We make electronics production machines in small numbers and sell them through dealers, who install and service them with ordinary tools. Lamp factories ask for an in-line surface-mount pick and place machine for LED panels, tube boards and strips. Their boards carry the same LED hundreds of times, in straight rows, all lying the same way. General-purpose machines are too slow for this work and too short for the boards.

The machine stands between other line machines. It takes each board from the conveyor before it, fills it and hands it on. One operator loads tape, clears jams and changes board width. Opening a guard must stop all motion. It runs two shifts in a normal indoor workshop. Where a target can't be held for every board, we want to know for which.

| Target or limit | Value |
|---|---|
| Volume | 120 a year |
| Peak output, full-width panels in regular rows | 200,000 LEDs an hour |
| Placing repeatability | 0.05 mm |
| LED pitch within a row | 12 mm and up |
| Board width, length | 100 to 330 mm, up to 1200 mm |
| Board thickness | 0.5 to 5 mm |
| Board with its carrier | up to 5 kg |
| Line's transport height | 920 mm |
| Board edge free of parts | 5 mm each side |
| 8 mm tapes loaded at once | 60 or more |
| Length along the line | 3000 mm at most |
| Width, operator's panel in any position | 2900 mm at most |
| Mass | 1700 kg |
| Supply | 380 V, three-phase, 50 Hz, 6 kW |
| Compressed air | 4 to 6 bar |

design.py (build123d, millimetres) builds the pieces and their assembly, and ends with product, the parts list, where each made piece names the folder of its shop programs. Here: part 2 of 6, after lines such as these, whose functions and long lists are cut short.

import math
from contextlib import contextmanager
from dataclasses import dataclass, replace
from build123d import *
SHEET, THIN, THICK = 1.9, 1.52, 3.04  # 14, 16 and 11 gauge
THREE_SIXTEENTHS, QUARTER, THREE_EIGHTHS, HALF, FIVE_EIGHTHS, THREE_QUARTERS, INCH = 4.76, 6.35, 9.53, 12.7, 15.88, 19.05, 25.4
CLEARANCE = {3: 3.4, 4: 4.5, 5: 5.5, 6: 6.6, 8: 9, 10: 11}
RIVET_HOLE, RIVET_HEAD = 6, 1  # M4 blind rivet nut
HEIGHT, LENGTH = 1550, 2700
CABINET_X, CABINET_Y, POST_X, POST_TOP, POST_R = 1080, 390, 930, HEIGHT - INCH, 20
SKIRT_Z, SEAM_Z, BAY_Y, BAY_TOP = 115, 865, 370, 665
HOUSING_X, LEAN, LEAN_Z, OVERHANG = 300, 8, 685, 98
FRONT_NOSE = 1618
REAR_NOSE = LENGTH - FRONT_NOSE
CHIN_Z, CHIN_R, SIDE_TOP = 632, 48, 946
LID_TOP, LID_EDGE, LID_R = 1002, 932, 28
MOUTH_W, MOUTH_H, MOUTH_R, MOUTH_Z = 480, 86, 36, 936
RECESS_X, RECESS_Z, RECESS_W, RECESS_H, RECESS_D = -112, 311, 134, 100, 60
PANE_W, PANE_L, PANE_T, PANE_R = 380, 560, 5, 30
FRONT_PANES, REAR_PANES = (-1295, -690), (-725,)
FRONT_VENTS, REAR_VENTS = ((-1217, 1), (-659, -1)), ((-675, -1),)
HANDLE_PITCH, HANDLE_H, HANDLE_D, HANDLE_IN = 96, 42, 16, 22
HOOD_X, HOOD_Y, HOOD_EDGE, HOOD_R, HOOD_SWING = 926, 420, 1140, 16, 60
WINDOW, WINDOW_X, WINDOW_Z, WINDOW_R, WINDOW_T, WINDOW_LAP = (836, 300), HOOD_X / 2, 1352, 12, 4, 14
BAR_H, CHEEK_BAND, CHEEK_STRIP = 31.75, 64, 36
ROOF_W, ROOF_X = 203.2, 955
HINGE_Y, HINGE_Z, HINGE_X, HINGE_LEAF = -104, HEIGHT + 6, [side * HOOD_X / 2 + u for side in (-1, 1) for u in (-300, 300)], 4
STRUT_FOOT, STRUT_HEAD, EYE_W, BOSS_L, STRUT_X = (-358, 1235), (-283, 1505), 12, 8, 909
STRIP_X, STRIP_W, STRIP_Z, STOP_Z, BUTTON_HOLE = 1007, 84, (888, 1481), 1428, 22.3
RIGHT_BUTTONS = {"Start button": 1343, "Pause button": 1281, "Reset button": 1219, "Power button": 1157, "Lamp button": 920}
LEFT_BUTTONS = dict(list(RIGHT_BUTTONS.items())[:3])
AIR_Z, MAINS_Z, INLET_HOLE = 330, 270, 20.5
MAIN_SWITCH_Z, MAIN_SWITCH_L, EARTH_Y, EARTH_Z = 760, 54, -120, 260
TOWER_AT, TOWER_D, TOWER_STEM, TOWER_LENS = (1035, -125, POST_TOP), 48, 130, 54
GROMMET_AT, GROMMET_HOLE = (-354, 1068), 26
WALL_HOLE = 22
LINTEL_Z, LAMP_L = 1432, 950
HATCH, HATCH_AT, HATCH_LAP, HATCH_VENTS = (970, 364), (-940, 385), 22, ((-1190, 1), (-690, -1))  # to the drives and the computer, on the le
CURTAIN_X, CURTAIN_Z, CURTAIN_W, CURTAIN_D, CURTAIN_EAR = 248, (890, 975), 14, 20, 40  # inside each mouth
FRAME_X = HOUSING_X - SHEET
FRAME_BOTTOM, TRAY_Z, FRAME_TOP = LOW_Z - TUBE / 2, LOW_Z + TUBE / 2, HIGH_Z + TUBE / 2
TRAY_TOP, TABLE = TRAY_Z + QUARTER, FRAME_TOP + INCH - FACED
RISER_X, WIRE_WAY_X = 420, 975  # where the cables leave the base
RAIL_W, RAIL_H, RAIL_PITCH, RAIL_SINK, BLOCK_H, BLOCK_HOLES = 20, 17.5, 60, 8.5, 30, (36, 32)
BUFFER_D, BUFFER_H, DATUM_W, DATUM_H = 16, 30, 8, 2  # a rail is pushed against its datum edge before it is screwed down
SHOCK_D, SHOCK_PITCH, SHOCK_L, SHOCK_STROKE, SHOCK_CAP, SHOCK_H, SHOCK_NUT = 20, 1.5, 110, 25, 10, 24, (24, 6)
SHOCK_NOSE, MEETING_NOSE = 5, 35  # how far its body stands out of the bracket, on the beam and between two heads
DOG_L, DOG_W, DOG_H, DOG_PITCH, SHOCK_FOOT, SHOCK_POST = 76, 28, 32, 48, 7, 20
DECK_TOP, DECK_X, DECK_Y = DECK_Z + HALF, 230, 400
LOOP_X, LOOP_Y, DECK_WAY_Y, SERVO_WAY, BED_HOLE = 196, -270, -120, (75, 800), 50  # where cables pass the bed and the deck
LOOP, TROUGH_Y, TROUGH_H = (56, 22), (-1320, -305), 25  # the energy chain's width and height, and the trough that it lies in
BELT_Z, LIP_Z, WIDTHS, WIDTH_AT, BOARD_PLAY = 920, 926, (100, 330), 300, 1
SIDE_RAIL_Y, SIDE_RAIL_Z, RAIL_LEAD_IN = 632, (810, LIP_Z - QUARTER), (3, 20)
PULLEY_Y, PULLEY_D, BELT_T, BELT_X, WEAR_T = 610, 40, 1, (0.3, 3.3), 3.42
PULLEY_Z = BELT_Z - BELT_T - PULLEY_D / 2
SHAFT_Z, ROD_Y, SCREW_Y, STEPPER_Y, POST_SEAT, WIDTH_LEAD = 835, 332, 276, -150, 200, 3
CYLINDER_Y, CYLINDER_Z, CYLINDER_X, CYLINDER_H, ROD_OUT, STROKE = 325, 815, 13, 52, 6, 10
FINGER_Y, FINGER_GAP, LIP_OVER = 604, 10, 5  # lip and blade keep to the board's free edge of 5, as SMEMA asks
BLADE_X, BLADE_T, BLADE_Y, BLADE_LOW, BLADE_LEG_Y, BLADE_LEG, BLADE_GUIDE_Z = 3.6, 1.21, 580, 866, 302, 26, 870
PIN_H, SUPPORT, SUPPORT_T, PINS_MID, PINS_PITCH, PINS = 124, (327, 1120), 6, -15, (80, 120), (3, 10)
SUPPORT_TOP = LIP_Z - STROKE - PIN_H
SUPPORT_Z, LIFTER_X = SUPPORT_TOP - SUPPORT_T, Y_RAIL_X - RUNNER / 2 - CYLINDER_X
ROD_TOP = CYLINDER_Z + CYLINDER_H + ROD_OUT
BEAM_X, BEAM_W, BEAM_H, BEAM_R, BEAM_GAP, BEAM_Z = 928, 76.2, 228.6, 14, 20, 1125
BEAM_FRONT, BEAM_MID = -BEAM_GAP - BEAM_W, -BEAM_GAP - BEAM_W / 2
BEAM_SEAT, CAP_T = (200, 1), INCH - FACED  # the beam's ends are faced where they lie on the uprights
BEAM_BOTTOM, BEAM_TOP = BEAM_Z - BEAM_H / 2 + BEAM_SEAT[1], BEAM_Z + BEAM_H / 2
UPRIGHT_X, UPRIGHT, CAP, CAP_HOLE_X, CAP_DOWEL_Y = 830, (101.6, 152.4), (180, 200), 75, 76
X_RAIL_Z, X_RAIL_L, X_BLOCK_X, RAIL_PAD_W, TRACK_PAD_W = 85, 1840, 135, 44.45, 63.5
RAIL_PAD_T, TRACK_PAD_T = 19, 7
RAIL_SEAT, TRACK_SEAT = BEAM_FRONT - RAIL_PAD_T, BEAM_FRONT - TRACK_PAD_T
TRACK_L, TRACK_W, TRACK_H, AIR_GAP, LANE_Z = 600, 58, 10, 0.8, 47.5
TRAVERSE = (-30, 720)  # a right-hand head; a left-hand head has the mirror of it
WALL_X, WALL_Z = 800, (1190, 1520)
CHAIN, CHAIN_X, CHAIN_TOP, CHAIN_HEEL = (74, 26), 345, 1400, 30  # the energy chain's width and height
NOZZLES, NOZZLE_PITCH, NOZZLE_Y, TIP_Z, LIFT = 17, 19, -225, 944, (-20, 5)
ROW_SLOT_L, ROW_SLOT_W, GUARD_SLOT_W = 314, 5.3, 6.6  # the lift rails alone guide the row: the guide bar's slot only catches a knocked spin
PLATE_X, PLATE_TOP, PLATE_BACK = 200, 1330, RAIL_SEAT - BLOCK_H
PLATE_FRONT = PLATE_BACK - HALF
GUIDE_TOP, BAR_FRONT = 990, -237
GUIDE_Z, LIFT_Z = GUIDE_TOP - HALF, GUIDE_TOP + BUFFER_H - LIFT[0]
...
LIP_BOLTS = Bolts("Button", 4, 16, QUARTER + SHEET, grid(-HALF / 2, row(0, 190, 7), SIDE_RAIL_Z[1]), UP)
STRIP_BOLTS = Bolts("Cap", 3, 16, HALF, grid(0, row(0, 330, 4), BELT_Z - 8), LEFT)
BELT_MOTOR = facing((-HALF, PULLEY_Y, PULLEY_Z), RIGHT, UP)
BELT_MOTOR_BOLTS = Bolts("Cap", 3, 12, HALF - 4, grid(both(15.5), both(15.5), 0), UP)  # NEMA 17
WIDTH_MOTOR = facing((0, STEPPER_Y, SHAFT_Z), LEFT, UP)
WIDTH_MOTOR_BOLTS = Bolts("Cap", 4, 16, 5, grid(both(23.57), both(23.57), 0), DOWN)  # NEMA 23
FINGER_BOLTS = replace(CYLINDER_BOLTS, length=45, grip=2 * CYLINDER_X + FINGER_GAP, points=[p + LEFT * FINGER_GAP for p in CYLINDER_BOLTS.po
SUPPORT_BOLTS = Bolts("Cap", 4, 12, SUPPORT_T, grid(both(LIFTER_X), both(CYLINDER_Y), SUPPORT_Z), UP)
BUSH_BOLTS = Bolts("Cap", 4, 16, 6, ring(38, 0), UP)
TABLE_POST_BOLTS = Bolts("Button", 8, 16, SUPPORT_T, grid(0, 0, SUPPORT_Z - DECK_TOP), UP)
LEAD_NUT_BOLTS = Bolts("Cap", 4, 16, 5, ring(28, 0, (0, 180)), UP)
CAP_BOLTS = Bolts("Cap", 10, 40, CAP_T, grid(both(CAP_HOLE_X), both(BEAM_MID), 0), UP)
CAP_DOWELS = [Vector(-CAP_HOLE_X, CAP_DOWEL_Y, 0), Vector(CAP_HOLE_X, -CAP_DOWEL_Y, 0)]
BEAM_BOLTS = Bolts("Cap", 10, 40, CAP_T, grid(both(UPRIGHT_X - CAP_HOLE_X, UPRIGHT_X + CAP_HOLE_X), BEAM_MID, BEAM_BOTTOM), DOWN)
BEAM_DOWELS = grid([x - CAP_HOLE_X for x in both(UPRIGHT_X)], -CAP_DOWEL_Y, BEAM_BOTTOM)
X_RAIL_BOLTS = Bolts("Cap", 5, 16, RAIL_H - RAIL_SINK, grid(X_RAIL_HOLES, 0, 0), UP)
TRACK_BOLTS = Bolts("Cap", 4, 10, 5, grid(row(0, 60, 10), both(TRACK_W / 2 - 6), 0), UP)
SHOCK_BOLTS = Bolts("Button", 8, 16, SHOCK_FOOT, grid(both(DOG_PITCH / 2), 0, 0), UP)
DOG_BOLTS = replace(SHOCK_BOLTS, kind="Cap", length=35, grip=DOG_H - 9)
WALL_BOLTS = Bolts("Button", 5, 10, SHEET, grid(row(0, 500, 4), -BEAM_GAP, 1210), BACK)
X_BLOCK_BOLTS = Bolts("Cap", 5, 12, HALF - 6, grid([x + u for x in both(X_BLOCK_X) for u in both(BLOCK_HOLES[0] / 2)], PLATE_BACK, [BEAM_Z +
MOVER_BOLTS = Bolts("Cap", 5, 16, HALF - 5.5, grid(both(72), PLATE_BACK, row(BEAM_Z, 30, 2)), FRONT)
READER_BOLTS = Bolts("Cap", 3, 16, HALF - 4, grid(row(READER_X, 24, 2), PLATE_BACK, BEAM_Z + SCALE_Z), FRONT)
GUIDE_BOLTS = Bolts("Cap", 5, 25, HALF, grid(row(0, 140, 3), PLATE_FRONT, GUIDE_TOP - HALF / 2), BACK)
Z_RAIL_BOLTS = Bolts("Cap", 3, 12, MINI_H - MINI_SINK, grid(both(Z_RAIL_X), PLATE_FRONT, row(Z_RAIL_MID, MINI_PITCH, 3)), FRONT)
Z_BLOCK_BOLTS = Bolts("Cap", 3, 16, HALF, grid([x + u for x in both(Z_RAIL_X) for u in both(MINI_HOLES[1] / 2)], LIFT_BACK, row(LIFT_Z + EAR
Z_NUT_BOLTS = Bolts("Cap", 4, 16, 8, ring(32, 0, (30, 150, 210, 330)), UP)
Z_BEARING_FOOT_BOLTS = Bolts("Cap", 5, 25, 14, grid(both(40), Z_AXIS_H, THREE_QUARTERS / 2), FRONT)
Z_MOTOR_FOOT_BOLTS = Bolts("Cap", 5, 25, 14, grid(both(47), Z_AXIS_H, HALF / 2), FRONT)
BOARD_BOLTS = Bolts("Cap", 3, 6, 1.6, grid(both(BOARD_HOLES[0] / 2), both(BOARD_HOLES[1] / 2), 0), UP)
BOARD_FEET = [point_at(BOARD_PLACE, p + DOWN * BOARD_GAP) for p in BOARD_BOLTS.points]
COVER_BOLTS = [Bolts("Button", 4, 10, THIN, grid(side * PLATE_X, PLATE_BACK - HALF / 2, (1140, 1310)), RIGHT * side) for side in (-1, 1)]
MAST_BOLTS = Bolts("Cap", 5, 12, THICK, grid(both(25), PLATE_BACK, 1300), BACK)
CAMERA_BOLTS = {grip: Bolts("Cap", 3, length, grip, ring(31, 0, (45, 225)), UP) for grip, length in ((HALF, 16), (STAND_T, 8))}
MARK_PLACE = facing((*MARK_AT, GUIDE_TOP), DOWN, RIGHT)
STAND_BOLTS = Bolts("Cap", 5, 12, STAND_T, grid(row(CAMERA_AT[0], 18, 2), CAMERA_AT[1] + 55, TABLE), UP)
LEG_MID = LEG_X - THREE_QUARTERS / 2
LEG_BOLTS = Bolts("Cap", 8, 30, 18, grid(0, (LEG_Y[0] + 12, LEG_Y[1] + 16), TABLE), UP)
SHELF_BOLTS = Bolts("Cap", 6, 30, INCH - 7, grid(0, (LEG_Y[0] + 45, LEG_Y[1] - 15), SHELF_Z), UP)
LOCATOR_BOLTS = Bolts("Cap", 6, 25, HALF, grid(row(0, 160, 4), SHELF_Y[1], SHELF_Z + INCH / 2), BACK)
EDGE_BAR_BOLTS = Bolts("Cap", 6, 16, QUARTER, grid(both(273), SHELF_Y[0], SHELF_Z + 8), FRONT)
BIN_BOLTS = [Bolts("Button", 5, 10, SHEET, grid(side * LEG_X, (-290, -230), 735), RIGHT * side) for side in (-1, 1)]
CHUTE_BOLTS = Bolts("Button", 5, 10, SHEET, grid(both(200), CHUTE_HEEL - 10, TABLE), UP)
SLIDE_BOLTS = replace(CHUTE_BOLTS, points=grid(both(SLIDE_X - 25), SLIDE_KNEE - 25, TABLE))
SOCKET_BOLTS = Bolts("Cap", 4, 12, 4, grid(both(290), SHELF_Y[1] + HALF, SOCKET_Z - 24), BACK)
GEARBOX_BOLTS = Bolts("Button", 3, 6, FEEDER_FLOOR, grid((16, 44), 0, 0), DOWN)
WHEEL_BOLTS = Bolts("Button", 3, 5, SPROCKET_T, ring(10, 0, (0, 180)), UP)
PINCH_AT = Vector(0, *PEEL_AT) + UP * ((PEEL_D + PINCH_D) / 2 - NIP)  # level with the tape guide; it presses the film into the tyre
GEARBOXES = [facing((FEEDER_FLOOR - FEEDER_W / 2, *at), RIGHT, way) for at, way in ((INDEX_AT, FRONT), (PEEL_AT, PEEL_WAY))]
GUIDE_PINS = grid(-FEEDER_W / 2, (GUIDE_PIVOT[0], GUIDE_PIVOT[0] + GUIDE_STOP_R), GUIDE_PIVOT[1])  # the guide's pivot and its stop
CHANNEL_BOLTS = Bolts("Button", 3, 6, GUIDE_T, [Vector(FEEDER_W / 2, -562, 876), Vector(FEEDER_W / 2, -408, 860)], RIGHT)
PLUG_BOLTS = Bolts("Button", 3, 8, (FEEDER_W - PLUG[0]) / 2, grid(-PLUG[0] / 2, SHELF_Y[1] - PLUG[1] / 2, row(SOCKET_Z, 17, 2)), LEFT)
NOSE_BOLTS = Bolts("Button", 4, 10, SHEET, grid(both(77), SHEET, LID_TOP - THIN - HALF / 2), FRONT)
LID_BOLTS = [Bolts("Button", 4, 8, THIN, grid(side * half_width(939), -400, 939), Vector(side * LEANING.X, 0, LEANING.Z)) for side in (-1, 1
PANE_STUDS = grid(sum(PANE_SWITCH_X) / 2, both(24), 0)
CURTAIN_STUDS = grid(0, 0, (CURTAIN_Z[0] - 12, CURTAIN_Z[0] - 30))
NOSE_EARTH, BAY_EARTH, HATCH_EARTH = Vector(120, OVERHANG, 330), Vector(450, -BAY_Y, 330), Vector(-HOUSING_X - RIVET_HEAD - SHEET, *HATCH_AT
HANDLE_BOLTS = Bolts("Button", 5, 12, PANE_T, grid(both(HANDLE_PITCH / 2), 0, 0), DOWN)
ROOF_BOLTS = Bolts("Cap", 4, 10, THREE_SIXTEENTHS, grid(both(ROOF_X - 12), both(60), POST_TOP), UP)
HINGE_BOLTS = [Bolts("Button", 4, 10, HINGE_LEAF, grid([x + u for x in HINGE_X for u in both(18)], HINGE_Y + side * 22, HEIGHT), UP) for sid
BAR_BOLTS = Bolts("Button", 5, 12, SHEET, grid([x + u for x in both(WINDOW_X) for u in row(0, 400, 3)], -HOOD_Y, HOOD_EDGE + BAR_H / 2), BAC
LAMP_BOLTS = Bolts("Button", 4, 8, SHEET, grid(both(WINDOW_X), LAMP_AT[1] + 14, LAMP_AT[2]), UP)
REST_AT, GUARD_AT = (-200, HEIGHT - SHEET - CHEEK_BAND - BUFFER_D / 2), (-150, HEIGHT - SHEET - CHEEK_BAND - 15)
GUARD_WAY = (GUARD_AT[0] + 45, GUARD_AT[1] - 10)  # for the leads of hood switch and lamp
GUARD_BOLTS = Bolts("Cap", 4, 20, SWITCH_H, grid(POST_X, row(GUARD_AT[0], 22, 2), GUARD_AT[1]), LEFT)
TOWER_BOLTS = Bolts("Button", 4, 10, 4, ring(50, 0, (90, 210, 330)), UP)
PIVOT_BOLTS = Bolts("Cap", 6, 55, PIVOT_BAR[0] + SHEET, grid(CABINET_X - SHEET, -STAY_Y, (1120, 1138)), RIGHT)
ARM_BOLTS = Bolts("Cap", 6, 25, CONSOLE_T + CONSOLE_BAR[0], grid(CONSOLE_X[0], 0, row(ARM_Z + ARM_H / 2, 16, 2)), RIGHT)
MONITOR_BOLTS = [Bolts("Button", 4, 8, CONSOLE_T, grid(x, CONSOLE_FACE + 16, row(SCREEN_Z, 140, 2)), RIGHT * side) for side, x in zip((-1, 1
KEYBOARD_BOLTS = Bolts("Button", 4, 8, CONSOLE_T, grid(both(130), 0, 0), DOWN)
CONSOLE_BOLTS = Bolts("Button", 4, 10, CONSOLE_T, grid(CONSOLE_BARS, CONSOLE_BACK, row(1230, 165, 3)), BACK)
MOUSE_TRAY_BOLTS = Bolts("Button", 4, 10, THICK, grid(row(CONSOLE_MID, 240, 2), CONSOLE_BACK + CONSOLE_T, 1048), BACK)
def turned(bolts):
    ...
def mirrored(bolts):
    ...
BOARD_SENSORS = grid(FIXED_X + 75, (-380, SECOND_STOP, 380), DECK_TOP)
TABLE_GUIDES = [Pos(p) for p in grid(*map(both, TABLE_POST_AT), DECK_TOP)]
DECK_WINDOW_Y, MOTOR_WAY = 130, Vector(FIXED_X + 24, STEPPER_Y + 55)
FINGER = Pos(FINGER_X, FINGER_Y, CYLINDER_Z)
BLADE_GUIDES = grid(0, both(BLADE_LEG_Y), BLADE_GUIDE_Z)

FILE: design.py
def make_support_table():
    with BuildPart() as table:
        slab(panels(*SUPPORT, 10), "z", (SUPPORT_Z, SUPPORT_TOP))
        holes([Vector(p.X, p.Y, SUPPORT_TOP) for p in (*BOARD_SENSORS, MOTOR_WAY)], DOWN, 16, SUPPORT_T)
        for bolts in (SUPPORT_BOLTS, *(TABLE_POST_BOLTS.at(place) for place in TABLE_GUIDES)):
            bolts.clear()
    return table.part


def make_chain_trough():
    with BuildPart() as trough:
        x0, x1 = span(LOOP[0] + 4 + 2 * THIN, LOOP_X)
        slab(folded(THIN, (x0, TABLE + TROUGH_H), (x0, TABLE), (x1, TABLE), (x1, TABLE + TROUGH_H)), "y", TROUGH_Y)
        TROUGH_BOLTS.clear()
        LOOP_BOLTS.at(LOOP_FIXED).clear()
    return trough.part


def side_rail(foot=None):
    """What both conveyor rails have."""
    end, (low, top) = SIDE_RAIL_Y, SIDE_RAIL_Z
    stand = [(-DECK_Y - 40, low, 30), (-DECK_Y, foot, 6), (DECK_Y, foot, 6), (DECK_Y + 40, low, 30)] if foot else []
    slab(outline((-end, low, 6), *stand, (end, low, 6), (end, top), (-end, top)), "x", (-HALF, 0))
    seats(grid(-HALF, PULLEY_Y, PULLEY_Z), RIGHT, 22.02, HALF)
    BELT_MOTOR_BOLTS.at(BELT_MOTOR).clear(4)
    holes([Vector(0, -PULLEY_Y, PULLEY_Z), *BLADE_GUIDES], LEFT, 5, HALF)
    LIP_BOLTS.tap()
    STRIP_BOLTS.clear()


def make_fixed_rail():
    with BuildPart() as rail:
        side_rail(DECK_TOP)
        seats(grid(0, both(ROD_Y), SHAFT_Z), LEFT, 16.02, HALF)
        seats(grid(0, both(SCREW_Y), SHAFT_Z), LEFT, 11.98, HALF)
        holes(grid(0, STEPPER_Y, SHAFT_Z), LEFT, 38.5, HALF)
        WIDTH_MOTOR_BOLTS.at(WIDTH_MOTOR).tap(HALF)
        FINGER_BOLTS.at(FINGER).tap(HALF)
        FIXED_RAIL_BOLTS.at(FIXED_RAIL.inverse()).tap()
    return rail.part


def outer_seat(y):
    return facing((-HALF, y, SHAFT_Z), LEFT, UP)


def make_moving_rail():
    with BuildPart() as rail:
        side_rail()
        seats(grid(-HALF, both(ROD_Y), SHAFT_Z), RIGHT, 28.02, HALF)
        holes(grid(0, both(SCREW_Y), SHAFT_Z), LEFT, 18.5, HALF)
        for side in (-1, 1):
            BUSH_BOLTS.at(outer_seat(side * ROD_Y)).tap(HALF)
            LEAD_NUT_BOLTS.at(outer_seat(side * SCREW_Y)).tap(HALF)
    return rail.part


ROD_OFF = ROD_Y - POST_MID


def make_shaft_post():
    with BuildPart() as post:
        ear, top = DECK_TOP + POST_BOLTS.grip, SHAFT_Z + 18
        side = [(78, DECK_TOP), (78, ear, 2), (52, ear, 6), (52, top, 8)]
        slab(outline(*side, *[(-c[0], *c[1:]) for c in side[::-1]]), "x", (0, FIVE_EIGHTHS))
        seats(grid(0, ROD_OFF, SHAFT_Z), RIGHT, 16.02, FIVE_EIGHTHS)
        seats(grid(0, -ROD_OFF, SHAFT_Z), RIGHT, 11.98, FIVE_EIGHTHS)
        POST_BOLTS.clear()
    return post.part


def edge_strip(over, faces):
    """Along a rail's top; both ends fall back, to lead the board in."""
    end, (back, run) = SIDE_RAIL_Y, RAIL_LEAD_IN
    slab(outline((-HALF, -end), (-back, -end), (over, run - end), (over, end - run), (-back, end), (-HALF, end)), "z", faces)
    LIP_BOLTS.clear()


def make_guide_strip():
    with BuildPart() as strip:
        edge_strip(0, (SIDE_RAIL_Z[1], LIP_Z))
    return strip.part


def make_lip():
    with BuildPart() as lip:
        edge_strip(LIP_OVER, (LIP_Z, LIP_Z + SHEET))
    return lip.part


def make_wear_strip():
    with BuildPart() as strip:
        slab(panels(2 * PULLEY_Y - 50, 14, 4, (0, BELT_Z - BELT_T - 7)), "x", (0, WEAR_T))
        STRIP_BOLTS.tap(WEAR_T)
    return strip.part


def make_clamp_blade():
    """It stands on the support table at any width, and falls back by its weight."""
    with BuildPart() as blade:
        faces, (inner, outer) = (BLADE_X, BLADE_X + BLADE_T), span(BLADE_LEG, BLADE_LEG_Y)
        side = [(inner, BLADE_LOW, 4), (inner, SUPPORT_TOP, 2), (outer, SUPPORT_TOP, 2), (outer, BLADE_LOW, 4), (BLADE_Y, BLADE_LOW, 4), (BLADE_Y, LIP_Z - STROKE, 4)]
        slab(outline(*side, *[(-c[0], *c[1:]) for c in side[::-1]]), "x", faces)
        slab(panels(6.2, STROKE + 8, 3.1, *[(p.Y, p.Z - STROKE / 2) for p in BLADE_GUIDES]), "x", faces, CUT)
    return blade.part


def make_belt_pulley():
    with BuildPart() as pulley:
        lathe((5.02, 0.3), (PULLEY_D, 0.3), (PULLEY_D, 4), (PULLEY_D + 1.4, 4), (PULLEY_D + 1.4, 5), (14, 5), (14, 10.7), (13, 11.2), (5.02, 11.2))
        holes(grid(7, 0, 8), LEFT, 3, 6)
    return pulley.part


def make_idler():
    with BuildPart() as idler:
        lathe((6.1, 0.2), (PULLEY_D, 0.2), (PULLEY_D, 4), (PULLEY_D + 1.4, 4), (PULLEY_D + 1.4, 5), (14, 5), (14, 9.9), (6.1, 9.9))
    return idler.part


def make_stop_finger():
    with BuildPart() as finger:
        top = BELT_Z - 3 - ROD_TOP
        lathe((4.5, 0), (9.4, 0), (9.4, top - 0.5), (8.4, top), (7.5, top), (7.5, 14), (4.5, 14))
    return finger.part


def make_dog():
    with BuildPart() as dog:
        slab(panels(DOG_L, DOG_W, 3), "z", (0, DOG_H))
        DOG_BOLTS.clear(DOG_H - DOG_BOLTS.grip)
    return dog.part


def make_shock_bracket():
    with BuildPart() as bracket_:
        side = [(DOG_L / 2, 0), (DOG_L / 2, SHOCK_FOOT, 1), (SHOCK_POST / 2, SHOCK_FOOT, 3), (SHOCK_POST / 2, SHOCK_H + DOG_W / 2, 1)]
        slab(outline(*side, *[(-c[0], *c[1:]) for c in side[::-1]]), "y", span(DOG_W))
        holes(grid(SHOCK_POST / 2, 0, SHOCK_H), LEFT, SHOCK_D, SHOCK_POST)
        SHOCK_BOLTS.clear()
    return bracket_.part


# ================================================================ gantry
def make_upright():
    with BuildPart() as tube:
        box_tube(*UPRIGHT, THREE_EIGHTHS, BEAM_R, "z", (TABLE + CAP_T, BEAM_BOTTOM - CAP_T))
    return tube.part


def make_upright_plate():
    with BuildPart() as plate:
        slab(panels(*CAP, 10), "z", (0, CAP_T))
        holes(ORIGIN, UP, 40, INCH)
        CAP_BOLTS.clear()
        holes(CAP_DOWELS, UP, 7.98, INCH)
    return plate.part


def lane(hand):
    return BEAM_Z - hand * LANE_Z


SHOCK_REACH = SHOCK_POST / 2 + SHOCK_STROKE + SHOCK_CAP
X_SHOCKS = {hand: [facing((hand * (x + end * (DOG_L / 2 + SHOCK_REACH + SHOCK_NOSE)), BEAM_FRONT, lane(hand)), FRONT, LEFT * hand * end) for x, end in zip(TRAVERSE, (-1, 1))] for hand in (1, -1)}
X_HOMES = [Vector(hand * (TRAVERSE[1] - 15), BEAM_FRONT, lane(hand)) for hand in (1, -1)]
X_RAILS = [facing((0, RAIL_SEAT, BEAM_Z + z), FRONT, RIGHT) for z in both(X_RAIL_Z)]
RAIL_PADS = [X_RAILS[0] * HALF_TURN, X_RAILS[1]]  # their datum edges face each other
TRACKS = [facing((x, TRACK_SEAT, BEAM_Z), FRONT, RIGHT) for x in row(0, TRACK_L, 3)]


def make_beam():
    with BuildPart() as beam:
        box_tube(BEAM_W, BEAM_H, THREE_EIGHTHS, BEAM_R, "x", span(2 * BEAM_X), (BEAM_MID, BEAM_Z))
        for side in (-1, 1):
            block((side * BEAM_X, side * (BEAM_X - BEAM_SEAT[0])), span(BEAM_W, BEAM_MID), (BEAM_BOTTOM - BEAM_SEAT[1], BEAM_BOTTOM), CUT)
            CHAIN_BOLTS[CHAIN].at(CHAIN_FIXED[side]).tap(THREE_EIGHTHS)
            for place in X_SHOCKS[side]:
                SHOCK_BOLTS.at(place).tap(THREE_EIGHTHS)
        BEAM_BOLTS.tap(THREE_EIGHTHS)
        seats(BEAM_DOWELS, UP, 8.02, THREE_EIGHTHS)
        holes(X_HOMES, BACK, 12, THREE_EIGHTHS)
        holes(grid(both(RISER_X + 120), -BEAM_GAP, BEAM_Z), FRONT, 18, THREE_EIGHTHS)  # for the home switches' leads
        WALL_BOLTS.tap(THREE_EIGHTHS)
    return beam.part


def make_rail_pad():
    with BuildPart() as pad:
        block(span(X_RAIL_L + 10), span(RAIL_PAD_W), (-RAIL_PAD_T, 0))
        block(span(X_RAIL_L + 10), (-RAIL_PAD_W / 2, -RAIL_W / 2), (0, DATUM_H))
        X_RAIL_BOLTS.tap()
    return pad.part


def make_track_pad():
    with BuildPart() as pad:
        block(span(X_RAIL_L + 10), span(TRACK_PAD_W), (-TRACK_PAD_T, 0))
        for x in row(0, TRACK_L, 3):
            TRACK_BOLTS.at(Pos(x, 0, 0)).tap(TRACK_PAD_T)
    return pad.part


def make_chain_wall():
    with BuildPart() as wall:
        slab(panels(2 * WALL_X, WALL_Z[1] - WALL_Z[0], 12, (0, sum(WALL_Z) / 2)), "y", (-BEAM_GAP, SHEET - BEAM_GAP))
        slab(panels(170, 70, 20, *[(x, BEAM_TOP + 36) for x in both(CHAIN_X - 105)]), "y", (-BEAM_GAP, 0), CUT)
        WALL_BOLTS.clear()
    return wall.part


# ================================================================ module, about the middle of its nozzle row in x
DOGS = {hand: facing((0, PLATE_BACK, lane(hand)), BACK, RIGHT) for hand in (1, -1)}  # a dog is also the home switch's target
MEETINGS = {hand: facing((-hand * MEETING_X, PLATE_BACK, MEETING_Z), BACK, LEFT * hand) for hand in (1, -1)}  # two heads meet 438 apart, and stop with 5 between their covers' screws


def make_carriage_plate():
    with BuildPart() as plate:
        slab(outline((-PLATE_X, GUIDE_Z), (PLATE_X, GUIDE_Z), (PLATE_X, PLATE_TOP, 5), (-PLATE_X, PLATE_TOP, 5)), "y", (PLATE_FRONT, PLATE_BACK))
        slab(panels(64, 60, 15, (-78, 1280)), "y", (PLATE_FRONT, PLATE_BACK), CUT)
        X_BLOCK_BOLTS.clear(6)
        MOVER_BOLTS.clear(5.5)
        READER_BOLTS.clear(4)
        GUIDE_BOLTS.clear()
        for bolts in (Z_RAIL_BOLTS, Z_BEARING_FOOT_BOLTS.at(Z_BEARING), Z_MOTOR_FOOT_BOLTS.at(Z_MOTOR), MAST_BOLTS, *(DOG_BOLTS.at(place) for place in (*DOGS.values(), *MEETINGS.values()))):
            bolts.tap(HALF)
        holes(grid(both(VALVE_X), PLATE_FRONT, VALVE_Z), BACK, 6, HALF)
        holes(BOARD_FEET, BACK, 3, HALF)
        for bolts in COVER_BOLTS:
            bolts.tap()
    return plate.part


def make_guide_bar():
    with BuildPart() as bar:
        slab(outline((-PLATE_X, PLATE_FRONT), (-PLATE_X, BAR_FRONT, 5), (PLATE_X, BAR_FRONT, 5), (PLATE_X, PLATE_FRONT)), "z", (GUIDE_Z, GUIDE_TOP))
        slab(panels(ROW_SLOT_L + 2, GUARD_SLOT_W, GUARD_SLOT_W / 2, (0, NOZZLE_Y)), "z", (GUIDE_Z, GUIDE_TOP), CUT)
        holes(grid(both(Z_BUFFER_X), Z_AXIS_Y, GUIDE_Z), UP, 6, HALF)
        holes(grid(*MARK_AT, GUIDE_Z), UP, 19, HALF)
        CAMERA_BOLTS[HALF].at(MARK_PLACE).clear()
        GUIDE_BOLTS.tap()
    return bar.part


def make_lift_bar():
    with BuildPart() as bar:
        ear = LIFT_BACK - HALF
        side = [(PLATE_X, LIFT_BACK), (PLATE_X, ear), (EAR_X, ear, 8), (EAR_X, BAR_FRONT, 4)]
        slab(outline(*side, *[(-c[0], *c[1:]) for c in side[::-1]]), "z", (LIFT_Z, LIFT_Z + EAR_H))
        block(span(2 * EAR_X), (BAR_FRONT, LIFT_BACK), (LIFT_Z + LIFT_T, LIFT_Z + EAR_H), CUT)
        block(span(2 * PLATE_X), (BAR_FRONT, ear), (LIFT_Z + LIFT_T, LIFT_Z + EAR_H), CUT)
        slab(panels(40, 28, 8, *[(x, Z_AXIS_Y - 2) for x in both(58, 132)]), "z", (LIFT_Z, LIFT_Z + LIFT_T), CUT)
        slab(panels(ROW_SLOT_L, ROW_SLOT_W, ROW_SLOT_W / 2, (0, NOZZLE_Y)), "z", (LIFT_Z, LIFT_Z + LIFT_T), CUT)
        seats(grid(0, Z_AXIS_Y, LIFT_Z + LIFT_T), DOWN, 24.02, LIFT_T)
        Z_NUT_BOLTS.at(Pos(0, Z_AXIS_Y, LIFT_Z + LIFT_T)).tap(LIFT_T)
        Z_BLOCK_BOLTS.clear()
    return bar.part

SPINDLE_L, SPINDLE_STUD = LIFT_Z - SPINDLE_NUT - COLLAR_TOP, SPINDLE_NUT + LIFT_T + FITTING_GRIP


def make_spindle():
    """A nut, locked against its upper shoulder, takes the spanner; the hose fitting draws that nut up under the lift bar."""
    with BuildPart() as spindle:
        end = lambda length: [(SPINDLE_D, 0), (4, 0), (4, 1.5), (5, 1.5), (5, length - 0.5), (4, length), (SPINDLE_BORE, length)]
        lathe(*[(d, SPINDLE_L + z) for d, z in end(SPINDLE_STUD)], *[(d, -z) for d, z in end(SPINDLE_THREAD)[::-1]])
    return spindle.part


def make_head_cover():
    with BuildPart() as cover:
        x, (low, top) = PLATE_X + THIN, COVER_Z
        shoulder = top - 2 * THIN - 0.5
        slab(folded(THIN, (-x, PLATE_BACK), (-x, COVER_Y), (x, COVER_Y), (x, PLATE_BACK)), "z", (low, shoulder))
        slab(folded(THIN, (PLATE_FRONT - 45, top), (COVER_Y, top), (COVER_Y, shoulder - 5)), "x", span(2 * (x - 2 * THIN - 0.5)))
        for gauge in GAUGE_X:
            block(span(GAUGE_HOLE, gauge), (COVER_Y, COVER_Y + THIN), span(GAUGE_HOLE, GAUGE_Z), CUT)
        holes(grid([u for x in both(125) for u in row(x, 16, 4)], COVER_Y, row(1303, 12, 3)), BACK, 7, THIN)
        for bolts in COVER_BOLTS:
            bolts.clear()
    return cover.part


def make_chain_mast():
    with BuildPart() as mast:
        slab(folded(THICK, (BEAM_MID + 32, CHAIN_TOP), (PLATE_BACK, CHAIN_TOP), (PLATE_BACK, 1285)), "x", span(80))
        MAST_BOLTS.clear()
        for place in CHAIN_MOVING.values():
            CHAIN_BOLTS[CHAIN].at(place).tap(THICK)
    return mast.part


def make_valve_board():
    with BuildPart() as board:
        slab(panels(*BOARD_SIZE, 2), "z", (0, 1.6))
        holes(BOARD_BOLTS.seats, DOWN, 3.2, 1.6)
    return board.part


CAMERA_PLACE = Pos(*CAMERA_AT, CAMERA_Z)


def make_camera_stand():
    with BuildPart() as stand:
        y = CAMERA_AT[1]
        slab(folded(STAND_T, (y - 22, CAMERA_Z), (y + 28, CAMERA_Z), (y + 28, TABLE), (y + 70, TABLE)), "x", span(36, CAMERA_AT[0]))
        holes(grid(*CAMERA_AT, CAMERA_Z), UP, 19, STAND_T)
        CAMERA_BOLTS[STAND_T].at(CAMERA_PLACE).clear()
        STAND_BOLTS.clear()
    return stand.part


# ================================================================ feeder bay, about the bank's middle in x
def make_shelf():
    with BuildPart() as shelf:
        block(span(2 * SHELF_X), SHELF_Y, (SHELF_Z, SHELF_TOP))
        length = SLOT_END - SHELF_Y[0] + 10
        slab(panels(SLOT_W, length, SLOT_W / 2, *[(x, SLOT_END - length / 2) for x in COLUMN_X]), "z", (SHELF_TOP - SLOT_DEPTH, SHELF_TOP), CUT)
        block(span(2 * SHELF_X), CATCH_Y, (SHELF_TOP - CATCH_DEPTH, SHELF_TOP), CUT)
        for x in both(LEG_MID):
            SHELF_BOLTS.at(Pos(x, 0, 0)).clear(7)
        LOCATOR_BOLTS.tap()
        EDGE_BAR_BOLTS.tap()
    return shelf.part


def make_locating_plate():
    with BuildPart() as plate:
        faces = (SHELF_Y[1], SHELF_Y[1] + HALF)
        block(span(2 * SHELF_X), faces, (SHELF_Z, LOCATOR_TOP))
        slab(panels(10, 40, 5, *[(x, SOCKET_Z) for x in COLUMN_X]), "y", faces, CUT)
        slab(panels(6.04, 9, 3.02, *[(x, PIN_Z[1]) for x in COLUMN_X]), "y", faces, CUT)  # the upper pin finds its place across; the shelf alone gives the height
        seats(grid(COLUMN_X, faces[0], PIN_Z[0]), BACK, 6.6, HALF)  # the lower pin only keeps the nose down
        LOCATOR_BOLTS.clear()
        SOCKET_BOLTS.tap(HALF)
    return plate.part


def make_shelf_leg():
    with BuildPart() as leg:
        ear, (front, back) = TABLE + LEG_BOLTS.grip, LEG_Y
        slab(outline((front, TABLE), (back + 28, TABLE), (back + 28, ear, 2), (back, ear, 6), (back, SHELF_Z), (front + 28, SHELF_Z), (front + 28, ear, 6), (front, ear, 2)), "x", span(THREE_QUARTERS))
        LEG_BOLTS.clear()
        SHELF_BOLTS.tap()
        BIN_BOLTS[1].at(Pos(-LEG_MID, 0, 0)).tap(THREE_QUARTERS)
    return leg.part


def make_edge_bar():
    with BuildPart() as bar:
        block(span(2 * SHELF_X), (SHELF_Y[0] - QUARTER, SHELF_Y[0]), (EDGE_BAR_TOP - EDGE_BAR_H, EDGE_BAR_TOP))
        EDGE_BAR_BOLTS.clear()
    return bar.part


def make_waste_bin():
    with BuildPart() as bin_:
        x, (low, top), (width, height, z) = LEG_X + SHEET, BIN_Z, BIN_WINDOW
        heel = low + 2 * SHEET + 0.5
        slab(folded(SHEET, (-x, -215), (-x, BIN_Y), (x, BIN_Y), (x, -215)), "z", (heel, top))
        slab(folded(SHEET, (BIN_Y, heel + 5), (BIN_Y, low), (-BAY_Y - 0.5, low)), "x", span(2 * (x - 2 * SHEET - 0.5)))
        block(span(2 * x), (-BAY_Y - 0.5, 0), (low, TABLE + 25), CUT)
        slab(panels(width, height, 3, (0, z)), "y", (BIN_Y, BIN_Y + SHEET), CUT)
        for bolts in BIN_BOLTS:
            bolts.clear()
    return bin_.part


def make_tape_chute():
    """Turns the spent tape down behind the bank; its two wings steer the outer lanes in between the shelf's legs."""
    with BuildPart() as chute:
        slab(folded(SHEET, CHUTE_LIP, (CHUTE_Y, CHUTE_KNEE), (CHUTE_Y, TABLE), (CHUTE_HEEL, TABLE)), "x", span(2 * CHUTE_X))
        low, high = Vector(SLIDE_X - 8, CHUTE_Y, FUNNEL_Z[0]), Vector(CHUTE_X - 4, CHUTE_Y, FUNNEL_Z[1])
        side = [(low.X, TABLE), (low.X, low.Z), (high.X, high.Z), (high.X, CHUTE_LIP[1] + 5)]
        slab(outline(*side, *[(-x, z) for x, z in side[::-1]]), "y", (CHUTE_LIP[0] - 5, CHUTE_HEEL), Mode.INTERSECT)
        along = (high - low).normalized()
        edge = Plane(low + along * 4, x_dir=BACK.cross(along), z_dir=along)
        wing = extrude(edge * folded(SHEET, (-5, 0), (SHEET, 0), (SHEET, -FUNNEL_D)), amount=(high - low).length - 8, dir=along)
        mirror(wing, about=Plane.YZ)
        CHUTE_BOLTS.clear()
    return chute.part


def make_tape_slide():
    """Takes the uncut tape from the chute, forward under the shelf and out through the bin's window."""
    with BuildPart() as slide:
        slab(folded(SHEET, (BIN_Y + SHEET + 0.5, TABLE), (SLIDE_KNEE, TABLE), (CHUTE_Y - 0.2, SLIDE_TOP)), "x", span(2 * SLIDE_X))
        SLIDE_BOLTS.clear()
    return slide.part


# ================================================================ feeder, about its station in x
SPROCKET_X = FEEDER_FLOOR - FEEDER_W / 2 + GEARBOX[2] + HUB_OUT
WHEEL_FLOOR, PICK_X = SPROCKET_X - 0.8, SPROCKET_X + SPROCKET_T / 2 - POCKET_OFF
FEEDER_PINS = grid(0, SHELF_Y[1], PIN_Z)
LATCH_AT = Vector(CHANNEL_FLOOR, *LATCH_PIVOT)
LATCH_ARM = Vector(*LATCH_NOSE) - Vector(*LATCH_PIVOT)
LATCH_SWING = round(math.degrees(math.asin((LATCH_ROOF - LATCH_PIVOT[1]) / LATCH_ARM.length) - math.atan2(LATCH_ARM.Y, LATCH_ARM.X)), 2)


def make_feeder_body():
    with BuildPart() as body:
        nose, face = SHELF_Y[1], FEEDER_W / 2
        slab(outline((nose, SHELF_TOP), (nose, TAPE_Z, 3), (-310, TAPE_Z, 60), (-440, 900, 40), (-490, 900, 30), (-545, 960, 30), (-600, 996, 4), (-612, 984, 4),
                     (-574, 945, 20), (-574, 850, 10), (-554, SHELF_TOP, 10)), "x", span(FEEDER_W))
        length, width, _ = GEARBOX
        for place in GEARBOXES:
            extrude(Plane(place) * panels(length + 2, width + 2, 5, (length / 2 - 11, 0)), amount=FEEDER_W, mode=CUT)
            GEARBOX_BOLTS.at(place).clear()
        for at, d in ((INDEX_AT, 2 * SPROCKET_R + 6), (PEEL_AT, PEEL_D + 4), (tuple(PINCH_AT)[1:], PINCH_D + 6)):
            holes(grid(face, *at), LEFT, d, face - WHEEL_FLOOR)
        slab(panels(100, LEAD_GROOVE, LEAD_GROOVE / 2, (PEEL_AT[0], PEEL_AT[1] + PEEL_D / 2)), "x", (WHEEL_FLOOR, face), CUT)  # the cover film comes straight back from the guide, above the tape
        slab(folded(CHANNEL_W, *CHANNEL), "x", (CHANNEL_FLOOR, face), CUT)
        slab(outline((LATCH_TAIL, SHELF_TOP - 5), (LATCH_NOSE[0] + 8, SHELF_TOP - 5), (LATCH_NOSE[0] + 8, LATCH_ROOF, 4), (LATCH_TAIL, LATCH_ROOF)), "x", (CHANNEL_FLOOR, face), CUT)
        slab(panels(11, SPRING_L + 4, 2.5, (SPRING_Y, LATCH_NOSE[1] + SPRING_L / 2 - 2)), "x", (FEEDER_FLOOR - face, face), CUT)
        slab(panels(2 * PLUG[1] + 0.4, PLUG[2] + 0.4, 3.2, (nose, SOCKET_Z)), "x", (-PLUG[0] / 2, face), CUT)
        holes([PINCH_AT + RIGHT * WHEEL_FLOOR], LEFT, 2.98, FEEDER_W)
        slab(panels(130, 24, 10, (-320, 855)), "x", (FEEDER_FLOOR - face, face), CUT)
        slab(panels(340, LEAD_GROOVE, LEAD_GROOVE / 2, (nose - 165, SOCKET_Z)), "x", (FEEDER_FLOOR - face, face), CUT)
        slab(panels(LEAD_GROOVE, 20, LEAD_GROOVE / 2, (INDEX_LEAD_Y, SOCKET_Z + 8)), "x", (FEEDER_FLOOR - face, face), CUT)
        way = nose + 10 - POCKET_END
        slab(panels(POCKET_W, way, POCKET_W / 2, (PICK_X, POCKET_END + way / 2)), "z", (TAPE_Z - POCKET_DEPTH, TAPE_Z), CUT)  # for the tape's pockets
        reamed(FEEDER_PINS, FRONT, 5.98, 10)
        reamed(grid(0, KEEL_Y, SHELF_TOP), UP, 5.98, 10)
        holes(grid(*MAGNET_AT, TAPE_Z), DOWN, MAGNET[0] + 0.1, MAGNET[1] - TAPE_GAP)
        holes([LATCH_AT], LEFT, 3, FEEDER_W)
        tapped(GUIDE_PINS, RIGHT, 3, 6)
        CHANNEL_BOLTS.tap()
        PLUG_BOLTS.clear()
    return body.part


def make_sprocket():
    with BuildPart() as sprocket:
        tooth = [(SPROCKET_R - 0.1, -0.6), (SPROCKET_R + 1.2, -0.3), (SPROCKET_R + 1.2, 0.3), (SPROCKET_R - 0.1, 0.6)]
        corners = [Vector(*c).rotate(Axis.Z, 360 * k / SPROCKET_TEETH) for k in range(SPROCKET_TEETH) for c in tooth]
        slab(outline(*[(c.X, c.Y) for c in corners]), "z", (0, SPROCKET_T))
        holes(ORIGIN, UP, PILOT_D + 0.02, SPROCKET_T)
        WHEEL_BOLTS.clear()
        holes(ring(32, 0, range(0, 360, 72)), UP, 13, SPROCKET_T)
    return sprocket.part


def make_tape_guide():
    """It swings up, so that the tape can be laid over the teeth."""
    with BuildPart() as guide:
        x, top, (y, z) = FEEDER_W / 2 + 0.2 + GUIDE_T, TAPE_Z + TAPE_GAP + GUIDE_T, GUIDE_PIVOT
        slab(folded(GUIDE_T, (FEEDER_W / 2, top), (-x, top), (-x, z - 4)), "y", GUIDE_Y)
        slab(outline((GUIDE_Y[0], z + 5), (y - 6, z + 5, 3), (y - 6, z - 13, 3), (y + 30, z - 13, 3), (GUIDE_Y[0] - 8, z - 4, 3), (GUIDE_Y[0], z - 4)), "x", (-x, GUIDE_T - x))
        holes(GUIDE_PINS[:1], LEFT, 4.1, 2)
        with BuildSketch(Plane.YZ.offset(-x)):  # the stop's track
            with BuildLine():
                track = CenterArc(GUIDE_PIVOT, GUIDE_STOP_R, -GUIDE_SWING, GUIDE_SWING + 2)
            SlotArc(track, 4.1)
        extrude(amount=GUIDE_T, mode=CUT)
        slab(panels(5.8, 14, 0.6, (PICK_X, NOZZLE_Y - 1)), "z", (TAPE_Z, top), CUT)  # the part is picked here, and the film turns back round the rear edge
        slab(panels(1.6, 22, 0.6, (SPROCKET_X + SPROCKET_T / 2, INDEX_AT[0])), "z", (TAPE_Z, top), CUT)  # over the teeth
    return guide.part


def make_channel_cover():
    with BuildPart() as cover:
        slab(outline((-572, 854, 3), (-400, 854, 3), (-400, 904, 3), (-440, 897, 10), (-480, 880, 10), (-572, 880, 3)), "x", (FEEDER_W / 2, FEEDER_W / 2 + GUIDE_T))
        CHANNEL_BOLTS.clear()
    return cover.part


def make_feeder_latch():
    """Its tooth rides in along the shelf's slot and wedges in the groove at 10 degrees; 7 N on its tail frees it."""
    with BuildPart() as latch:
        (nose, top), low, catch, (near, far) = LATCH_NOSE, SHELF_TOP + 2, CATCH_Y[0], span(3, SPRING_Y)
        tooth = [(catch, low, 1), (catch, TOOTH_Z), (catch + 2, TOOTH_Z), (nose, SHELF_TOP)]
        tang = [(far, top), (far, top + 4, 1), (near, top + 4, 1), (near, top)]
        heel = [(LATCH_PIVOT[0] - 20, top), (LATCH_PIVOT[0] - 36, LATCH_ROOF - 1, 4), (LATCH_TAIL, LATCH_ROOF - 1, 3), (LATCH_TAIL, top - 5, 3)]
        slab(outline((LATCH_PIVOT[0] - 20, low, 10), *tooth, (nose, top), *tang, *heel), "x", span(LATCH_T))
        holes([LATCH_AT], RIGHT, 4.1, FEEDER_W)
    return latch.part


def make_latch_spring():
    return make_ring(SPRING_D - 2 * SPRING_WIRE, SPRING_D, SPRING_L)


TYRE_SEAT = PEEL_D - 2 * CORD + 0.2


def make_peel_wheel():
    with BuildPart() as wheel:
        bore, rim, (near, far) = PILOT_D + 0.02, PEEL_D - 1.4, span(CORD, PEEL_W / 2)
        lathe((bore, 0), (rim, 0), (rim, near), (TYRE_SEAT, near), (TYRE_SEAT, far), (rim, far), (rim, PEEL_W), (18, PEEL_W), (18, SPROCKET_T), (bore, SPROCKET_T))
        WHEEL_BOLTS.clear()
    return wheel.part


def make_pinch_ring(outer):
    with BuildPart() as race:
        gap = 0.04 * outer
        rim = PINCH_D if outer else 2.995
        lathe((rim, 0), (5 + gap, 0), (5 + gap, 1 - gap), (6 + gap, 1 - gap), (6 + gap, PINCH_W - 1 + gap), (5 + gap, PINCH_W - 1 + gap), (5 + gap, PINCH_W), (rim, PINCH_W))
    return race.part


# ================================================================ conveyor housings
def housing_side(nose, groups, hand, hatch=False):
    with BuildPart() as side:
        slab(folded(SHEET, (HOUSING_X, FRAME_BOTTOM), (HOUSING_X, LEAN_Z), (half_width(SIDE_TOP), SIDE_TOP)), "y", (-nose, -BAY_Y))
        heel = OVERHANG - nose
        slab(outline((-nose, LID_TOP), (-nose, CHIN_Z, CHIN_R + SHEET), (heel, CHIN_Z, SHEET), (heel, FRAME_BOTTOM), (-BAY_Y, FRAME_BOTTOM), (-BAY_Y, LID_TOP)), "x", (0, HOUSING_X + 1), Mode.INTERSECT)
        for group in groups:
            slab(vents(*group), "x", (FRAME_X, HOUSING_X), CUT)
        if hatch:
            slab(panels(*(size - 2 * HATCH_LAP for size in HATCH), 15, HATCH_AT), "x", (FRAME_X, HOUSING_X), CUT)
            holes(mirrored(HATCH_BOLTS).points, LEFT, RIVET_HOLE, RIVET_HEAD + SHEET)
        HOUSING_BOLTS[nose].clear()
        LID_BOLTS[1].clinch(SHEET)
        if hand < 0:
            mirror(about=Plane.YZ, mode=Mode.REPLACE)
    return side.part


def make_front_side_right():
    return housing_side(FRONT_NOSE, FRONT_VENTS, 1)


def make_front_side_left():
    return housing_side(FRONT_NOSE, (), -1, hatch=True)


def make_service_hatch():
    with BuildPart() as hatch:
        faces = (HATCH_EARTH.X, HATCH_EARTH.X + SHEET)
        slab(panels(*HATCH, 10, HATCH_AT), "x", faces)
        for group in HATCH_VENTS:
            slab(vents(*group), "x", faces, CUT)
        holes([HATCH_EARTH], RIGHT, 5, SHEET)
        HATCH_BOLTS.clear()
    return hatch.part


def make_rear_side_left():
    return housing_side(REAR_NOSE, REAR_VENTS, 1)


def make_rear_side_right():
    return housing_side(REAR_NOSE, REAR_VENTS, -1)


def make_nose():
    with BuildPart() as nose:
        slab(folded(SHEET, (0, LID_TOP), (0, CHIN_Z, CHIN_R), (OVERHANG, CHIN_Z), (OVERHANG, FRAME_BOTTOM)), "x", span(2 * FRAME_X))
        side = [(FRAME_X, FRAME_BOTTOM), (FRAME_X, LEAN_Z - 0.3), lid_corners(SHEET)[1]]
        slab(outline(*side, *[(-c[0], *c[1:]) for c in side[::-1]]), "y", (-1, OVERHANG + 5), Mode.INTERSECT)
        slab(panels(MOUTH_W, MOUTH_H, MOUTH_R, (0, MOUTH_Z)), "y", (0, SHEET), CUT)
        slab(panels(RECESS_W, RECESS_H, 3, (RECESS_X, RECESS_Z)), "y", (OVERHANG, OVERHANG + SHEET), CUT)
        holes([NOSE_EARTH, *(p + RIGHT * x for p in CURTAIN_STUDS for x in both(CURTAIN_X))], BACK, 5, SHEET)
        NOSE_BOLTS.clear()
    return nose.part


LINK_AT = Vector(-22, RECESS_D, 8)


def make_recess():
    with BuildPart() as recess:
        x, z, trim = RECESS_W / 2 + SHEET, RECESS_H / 2 + SHEET, 2 * SHEET + 0.3
        slab(folded(SHEET, (x, 0), (x, RECESS_D + SHEET), (-x, RECESS_D + SHEET), (-x, 0)), "z", span(2 * (z - trim)))
        slab(folded(SHEET, (0, -z), (RECESS_D + SHEET, -z), (RECESS_D + SHEET, z), (0, z)), "x", span(2 * (x - trim)))
        holes([LINK_AT], BACK, INLET_HOLE, SHEET)
        holes(grid(-x, 44, -32), RIGHT, 7, SHEET)
    return recess.part


def lid(nose, panes):
    with BuildPart() as cover:
        slab(folded(THIN, *lid_corners(0)[::-1]), "y", (-nose, -BAY_Y))
        slab(panels(PANE_W, PANE_L, PANE_R, *[(0, y) for y in panes]), "z", (LID_TOP - THIN, LID_TOP), CUT)
        for bolts in LID_BOLTS:
            bolts.clear()
    return cover.part


def make_front_lid():
    return lid(FRONT_NOSE, FRONT_PANES)


def make_rear_lid():
    return lid(REAR_NOSE, REAR_PANES)


def make_pane_ledge():
    with BuildPart() as ledge:
        slab(panels(PANE_W + 36, PANE_L + 36, PANE_R + 18), "z", (-THIN, 0))
        slab(panels(PANE_W - 20, PANE_L - 20, PANE_R - 10), "z", (-THIN, 0), CUT)
        holes(PANE_STUDS, DOWN, 5, THIN)
    return ledge.part


def make_lid_bar():
    with BuildPart() as bar:
        block(span(200), (SHEET, SHEET + HALF), (LID_TOP - THIN - HALF, LID_TOP - THIN))
        NOSE_BOLTS.tap(HALF)
    return bar.part


HANDLE_PLACE = Pos(0, HANDLE_IN - PANE_L / 2, PANE_T)


def make_lid_pane():
    with BuildPart() as pane:
        slab(panels(PANE_W - 2, PANE_L - 2, PANE_R - 1), "z", (0, PANE_T))
        HANDLE_BOLTS.at(HANDLE_PLACE).clear()
    return pane.part


# ================================================================ cabinet
def make_bay_panel():
    with BuildPart() as panel:
        block((HOUSING_X + 0.5, POST_X - 0.5), (-BAY_Y, SHEET - BAY_Y), (FRAME_BOTTOM, BAY_TOP))
        holes([BAY_EARTH], BACK, 5, SHEET)
        BAY_BOLTS.clear()
    return panel.part


EARTH_STUD = Vector(CABINET_X, EARTH_Y, EARTH_Z)


def lower_end(*openings):
    with BuildPart() as end:
        half = [(POST_X, -BAY_Y - 0.5), (POST_X, -CABINET_Y), (CABINET_X, -CABINET_Y)]
        slab(folded(SHEET, *half, *[(x, -y) for x, y in half[::-1]]), "z", (SKIRT_Z, SEAM_Z - 0.5))
        slab(vents(0, 1), "x", (CABINET_X - SHEET, CABINET_X), CUT)
        for z, d in openings:
            holes(grid(STRIP_X, -CABINET_Y, z), BACK, d, SHEET)
        holes([EARTH_STUD], LEFT, 5, SHEET)
        SKIRT_BOLTS.clear()
    return end.part


def make_lower_end_right():
    return lower_end((AIR_Z, INLET_HOLE), (MAINS_Z, INLET_HOLE))


def make_lower_end_left():
    return lower_end((MAIN_SWITCH_Z, BUTTON_HOLE), (MAINS_Z, INLET_HOLE))


def button_holes(x, buttons, y):
    holes(grid(x, y, [STOP_Z, *buttons.values()]), BACK, BUTTON_HOLE, SHEET)


def end_arch(hand, buttons):
    with BuildPart() as arch:
        slab(folded(SHEET, (CABINET_Y, SEAM_Z), (CABINET_Y, POST_TOP, POST_R), (-CABINET_Y, POST_TOP, POST_R), (-CABINET_Y, SEAM_Z)), "x", (hand * POST_X, hand * CABINET_X))
        button_holes(hand * STRIP_X, buttons, -CABINET_Y)
        button_holes(hand * STRIP_X, {}, CABINET_Y - SHEET)  # the rear's stop button
        ROOF_BOLTS.clinch(SHEET)
        if hand > 0:
            TOWER_BOLTS.at(Pos(TOWER_AT)).clinch(SHEET)
            holes([Vector(TOWER_AT)], DOWN, 16.5, SHEET)
    return arch.part


def make_end_arch_right():
    return end_arch(1, RIGHT_BUTTONS)


def make_end_arch_left():
    return end_arch(-1, LEFT_BUTTONS)


ARCH_Y, ARCH_Z = CABINET_Y - SHEET, POST_TOP - SHEET
ARCH = [(ARCH_Y, SEAM_Z), (ARCH_Y, ARCH_Z, POST_R), (-ARCH_Y, ARCH_Z, POST_R), (-ARCH_Y, SEAM_Z)]


def end_sheet(console):
    with BuildPart() as sheet:
        slab(outline(*ARCH), "x", (CABINET_X - SHEET, CABINET_X))
        END_BOLTS.clear()
        if console:
            PIVOT_BOLTS.clear()
            holes(grid(CABINET_X, *GROMMET_AT), LEFT, GROMMET_HOLE, SHEET)
    return sheet.part


def make_end_sheet_right():
    return end_sheet(True)


def make_end_sheet_left():
    return end_sheet(False)


def make_inner_wall():
    with BuildPart() as wall:
        leg = ARCH_Y - 65
        slab(outline(*ARCH, (-leg, SEAM_Z), (-leg, LINTEL_Z, 20), (leg, LINTEL_Z, 20), (leg, SEAM_Z)), "x", (POST_X, POST_X + THICK))
        for y, z in (STRUT_FOOT, REST_AT):
            holes(grid(POST_X, both(y), z), RIGHT, CLEARANCE[6], THICK)
        holes(grid(POST_X, *GUARD_WAY), RIGHT, WALL_HOLE, THICK)
        GUARD_BOLTS.clinch(THICK)
    return wall.part


def boss(length):
    with BuildPart() as nut:
        pegs(ORIGIN, UP, FIVE_EIGHTHS, length)
        holes(ORIGIN, UP, 6, length)
    return nut.part


def make_short_boss():
    return boss(BOSS_L)


def make_long_boss():
    return boss(POST_X - STRUT_X - EYE_W / 2)


def button_strip(buttons):
    with BuildPart() as strip:
        slab(panels(STRIP_W, STRIP_Z[1] - STRIP_Z[0], 10, (0, sum(STRIP_Z) / 2)), "y", (-SHEET, 0))
        button_holes(0, buttons, -SHEET)
    return strip.part


def make_button_strip_right():
    return button_strip(RIGHT_BUTTONS)


def make_button_strip_left():
    return button_strip(LEFT_BUTTONS)


def make_roof_beam():
    with BuildPart() as roof:
        box_tube(ROOF_W, INCH, THREE_SIXTEENTHS, 7, "x", span(2 * ROOF_X), (0, POST_TOP + INCH / 2))
        ROOF_BOLTS.clear()
        holes([p + UP * INCH for p in ROOF_BOLTS.points], DOWN, 8.5, THREE_SIXTEENTHS)
        for bolts in (HINGE_BOLTS[1], turned(HINGE_BOLTS[1])):
            bolts.tap(THREE_SIXTEENTHS)
    return roof.part


def make_hood():
    """One of two like halves, which are butt-welded and dressed flush: the brake is 1250 long"""
    with BuildPart() as hood:
        slab(folded(SHEET, (HINGE_Y - 3, HEIGHT), (-HOOD_Y, HEIGHT, HOOD_R), (-HOOD_Y, HOOD_EDGE)), "x", (0, HOOD_X))
        slab(panels(*WINDOW, WINDOW_R, *WINDOWS), "y", (-HOOD_Y, SHEET - HOOD_Y), CUT)
        BAR_BOLTS.clear()
        HINGE_BOLTS[0].clinch(SHEET)
        LAMP_BOLTS.clear()
    return hood.part


def make_hood_cheek():
    with BuildPart() as cheek:
        front, top, back = SHEET - HOOD_Y, HEIGHT - SHEET, HINGE_Y - 16
        slab(outline((front, HOOD_EDGE), (front + CHEEK_STRIP, HOOD_EDGE, 8), (front + CHEEK_STRIP, top - CHEEK_BAND, 30), (back, top - CHEEK_BAND, 8), (back, top), (front, top, HOOD_R)), "x", span(THICK))
        holes(grid(-THICK / 2, *STRUT_HEAD), RIGHT, CLEARANCE[6], THICK)
    return cheek.part


def make_hood_bar():
    with BuildPart() as bar:
        block(span(2 * POST_X + 10), (-HOOD_Y - THREE_QUARTERS, -HOOD_Y), (HOOD_EDGE, HOOD_EDGE + BAR_H))
        BAR_BOLTS.tap()
    return bar.part


def make_window():
    with BuildPart() as window:
        slab(panels(WINDOW[0] + 2 * WINDOW_LAP, WINDOW[1] + 2 * WINDOW_LAP, WINDOW_R), "y", (0, WINDOW_T))
    return window.part


# ================================================================ console, about its pivot in x and y
SWING_PIN = point_at(CONSOLE, Vector(-SWING_PIN_R, 0, PIVOT_BLOCK_Z[1]).rotate(Axis.Z, sum(CONSOLE_SWING) / 2))


def make_pivot_block():
    with BuildPart() as pivot:
        block((CABINET_X, CABINET_X + PIVOT_BAR[0]), span(PIVOT_BAR[1], PIVOT[1]), PIVOT_BLOCK_Z)
        PIVOT_BOLTS.clear()
        seats(grid(*PIVOT, PIVOT_BLOCK_Z[1]), DOWN, 12.02, PIVOT_SUNK)  # the screw's shoulder takes the bending
        tapped(grid(*PIVOT, PIVOT_BLOCK_Z[1] - PIVOT_SUNK), DOWN, 10, 19)
        reamed([SWING_PIN], DOWN, 5.98, 12)
    return pivot.part


def make_console_arm():
    with BuildPart() as arm:
        slab(outline((CONSOLE_X[0], -14), (CONSOLE_X[0], 14), (-24, 14, 8), (-24, -14, 8)), "z", (ARM_Z, ARM_Z + ARM_H))
        with BuildSketch(Plane.XY.offset(ARM_Z)):  # the stop pin's track
            swing = CONSOLE_SWING[1] - CONSOLE_SWING[0]
            with BuildLine():
                track = CenterArc((0, 0), SWING_PIN_R, 180 - swing / 2, swing)
            SlotArc(track, 6.2)
        extrude(amount=5, mode=CUT)
        seats(grid(0, 0, ARM_Z), UP, 12.03, ARM_H)
        ARM_BOLTS.tap()
    return arm.part


CONSOLE_FRONT = [(CONSOLE_FACE, CONSOLE_TOP), (CONSOLE_FACE, CONSOLE_KNEE), (CONSOLE_LIP, DESK_EDGE), (CONSOLE_LIP, CONSOLE_BOTTOM)]

def console_arch(inset, foot=CONSOLE_BOTTOM):
    """Across the console, right to left, inset from its outside."""
    left, right, top, r = CONSOLE_X[0] + inset, CONSOLE_X[1] - inset, CONSOLE_TOP - inset, CONSOLE_R + CONSOLE_T - inset
    return [(right, foot), (right, top, r), (left, top, r), (left, foot)]


def make_console_shell():
    with BuildPart() as shell:
        slab(folded(CONSOLE_T, *[(*c[:2], CONSOLE_R) for c in console_arch(0)]), "y", (CONSOLE_LIP, CONSOLE_BACK))
        front = [(*corner, r) for corner, r in zip(CONSOLE_FRONT, (0, CONSOLE_T, 2 * CONSOLE_T, 0))]
        slab(outline((CONSOLE_BACK, CONSOLE_TOP), *front, (CONSOLE_BACK, CONSOLE_BOTTOM, CONSOLE_T)), "x", CONSOLE_X, Mode.INTERSECT)
        for bolts in (*MONITOR_BOLTS, ARM_BOLTS):
            bolts.clear()
        holes(grid(CONSOLE_X[0], *CONSOLE_INLET), RIGHT, WALL_HOLE, CONSOLE_T)
    return shell.part


def make_console_face():
    with BuildPart() as face:
        slab(folded(CONSOLE_T, *CONSOLE_FRONT), "x", CONSOLE_INSIDE)
        slab(outline(*console_arch(CONSOLE_T)), "y", (CONSOLE_LIP, CONSOLE_BACK), Mode.INTERSECT)
        slab(panels(*SCREEN, 3, (CONSOLE_MID, SCREEN_Z)), "y", (CONSOLE_FACE, CONSOLE_FACE + CONSOLE_T), CUT)
        KEYBOARD_BOLTS.at(DESK).clear()
        holes([DESK.position], way_at(DESK, DOWN), 14, CONSOLE_T)
    return face.part


def make_console_bar():
    with BuildPart() as bar:
        block(span(CONSOLE_BAR[0], CONSOLE_BARS[0]), (CONSOLE_BACK - CONSOLE_BAR[1], CONSOLE_BACK), (CONSOLE_BOTTOM + 20, CONSOLE_TOP - 30))
        CONSOLE_BOLTS.tap()
        ARM_BOLTS.clear()
    return bar.part


def make_console_back():
    with BuildPart() as back:
        slab(folded(CONSOLE_T, (CONSOLE_BACK, CONSOLE_TOP), (CONSOLE_BACK, CONSOLE_BOTTOM), (CONSOLE_LIP, CONSOLE_BOTTOM)), "x", CONSOLE_X)
        slab(outline(*console_arch(0, CONSOLE_BOTTOM - CONSOLE_T)), "y", (CONSOLE_LIP, CONSOLE_BACK + CONSOLE_T), Mode.INTERSECT)
        CONSOLE_BOLTS.clear()
        MOUSE_TRAY_BOLTS.clinch(CONSOLE_T)
    return back.part
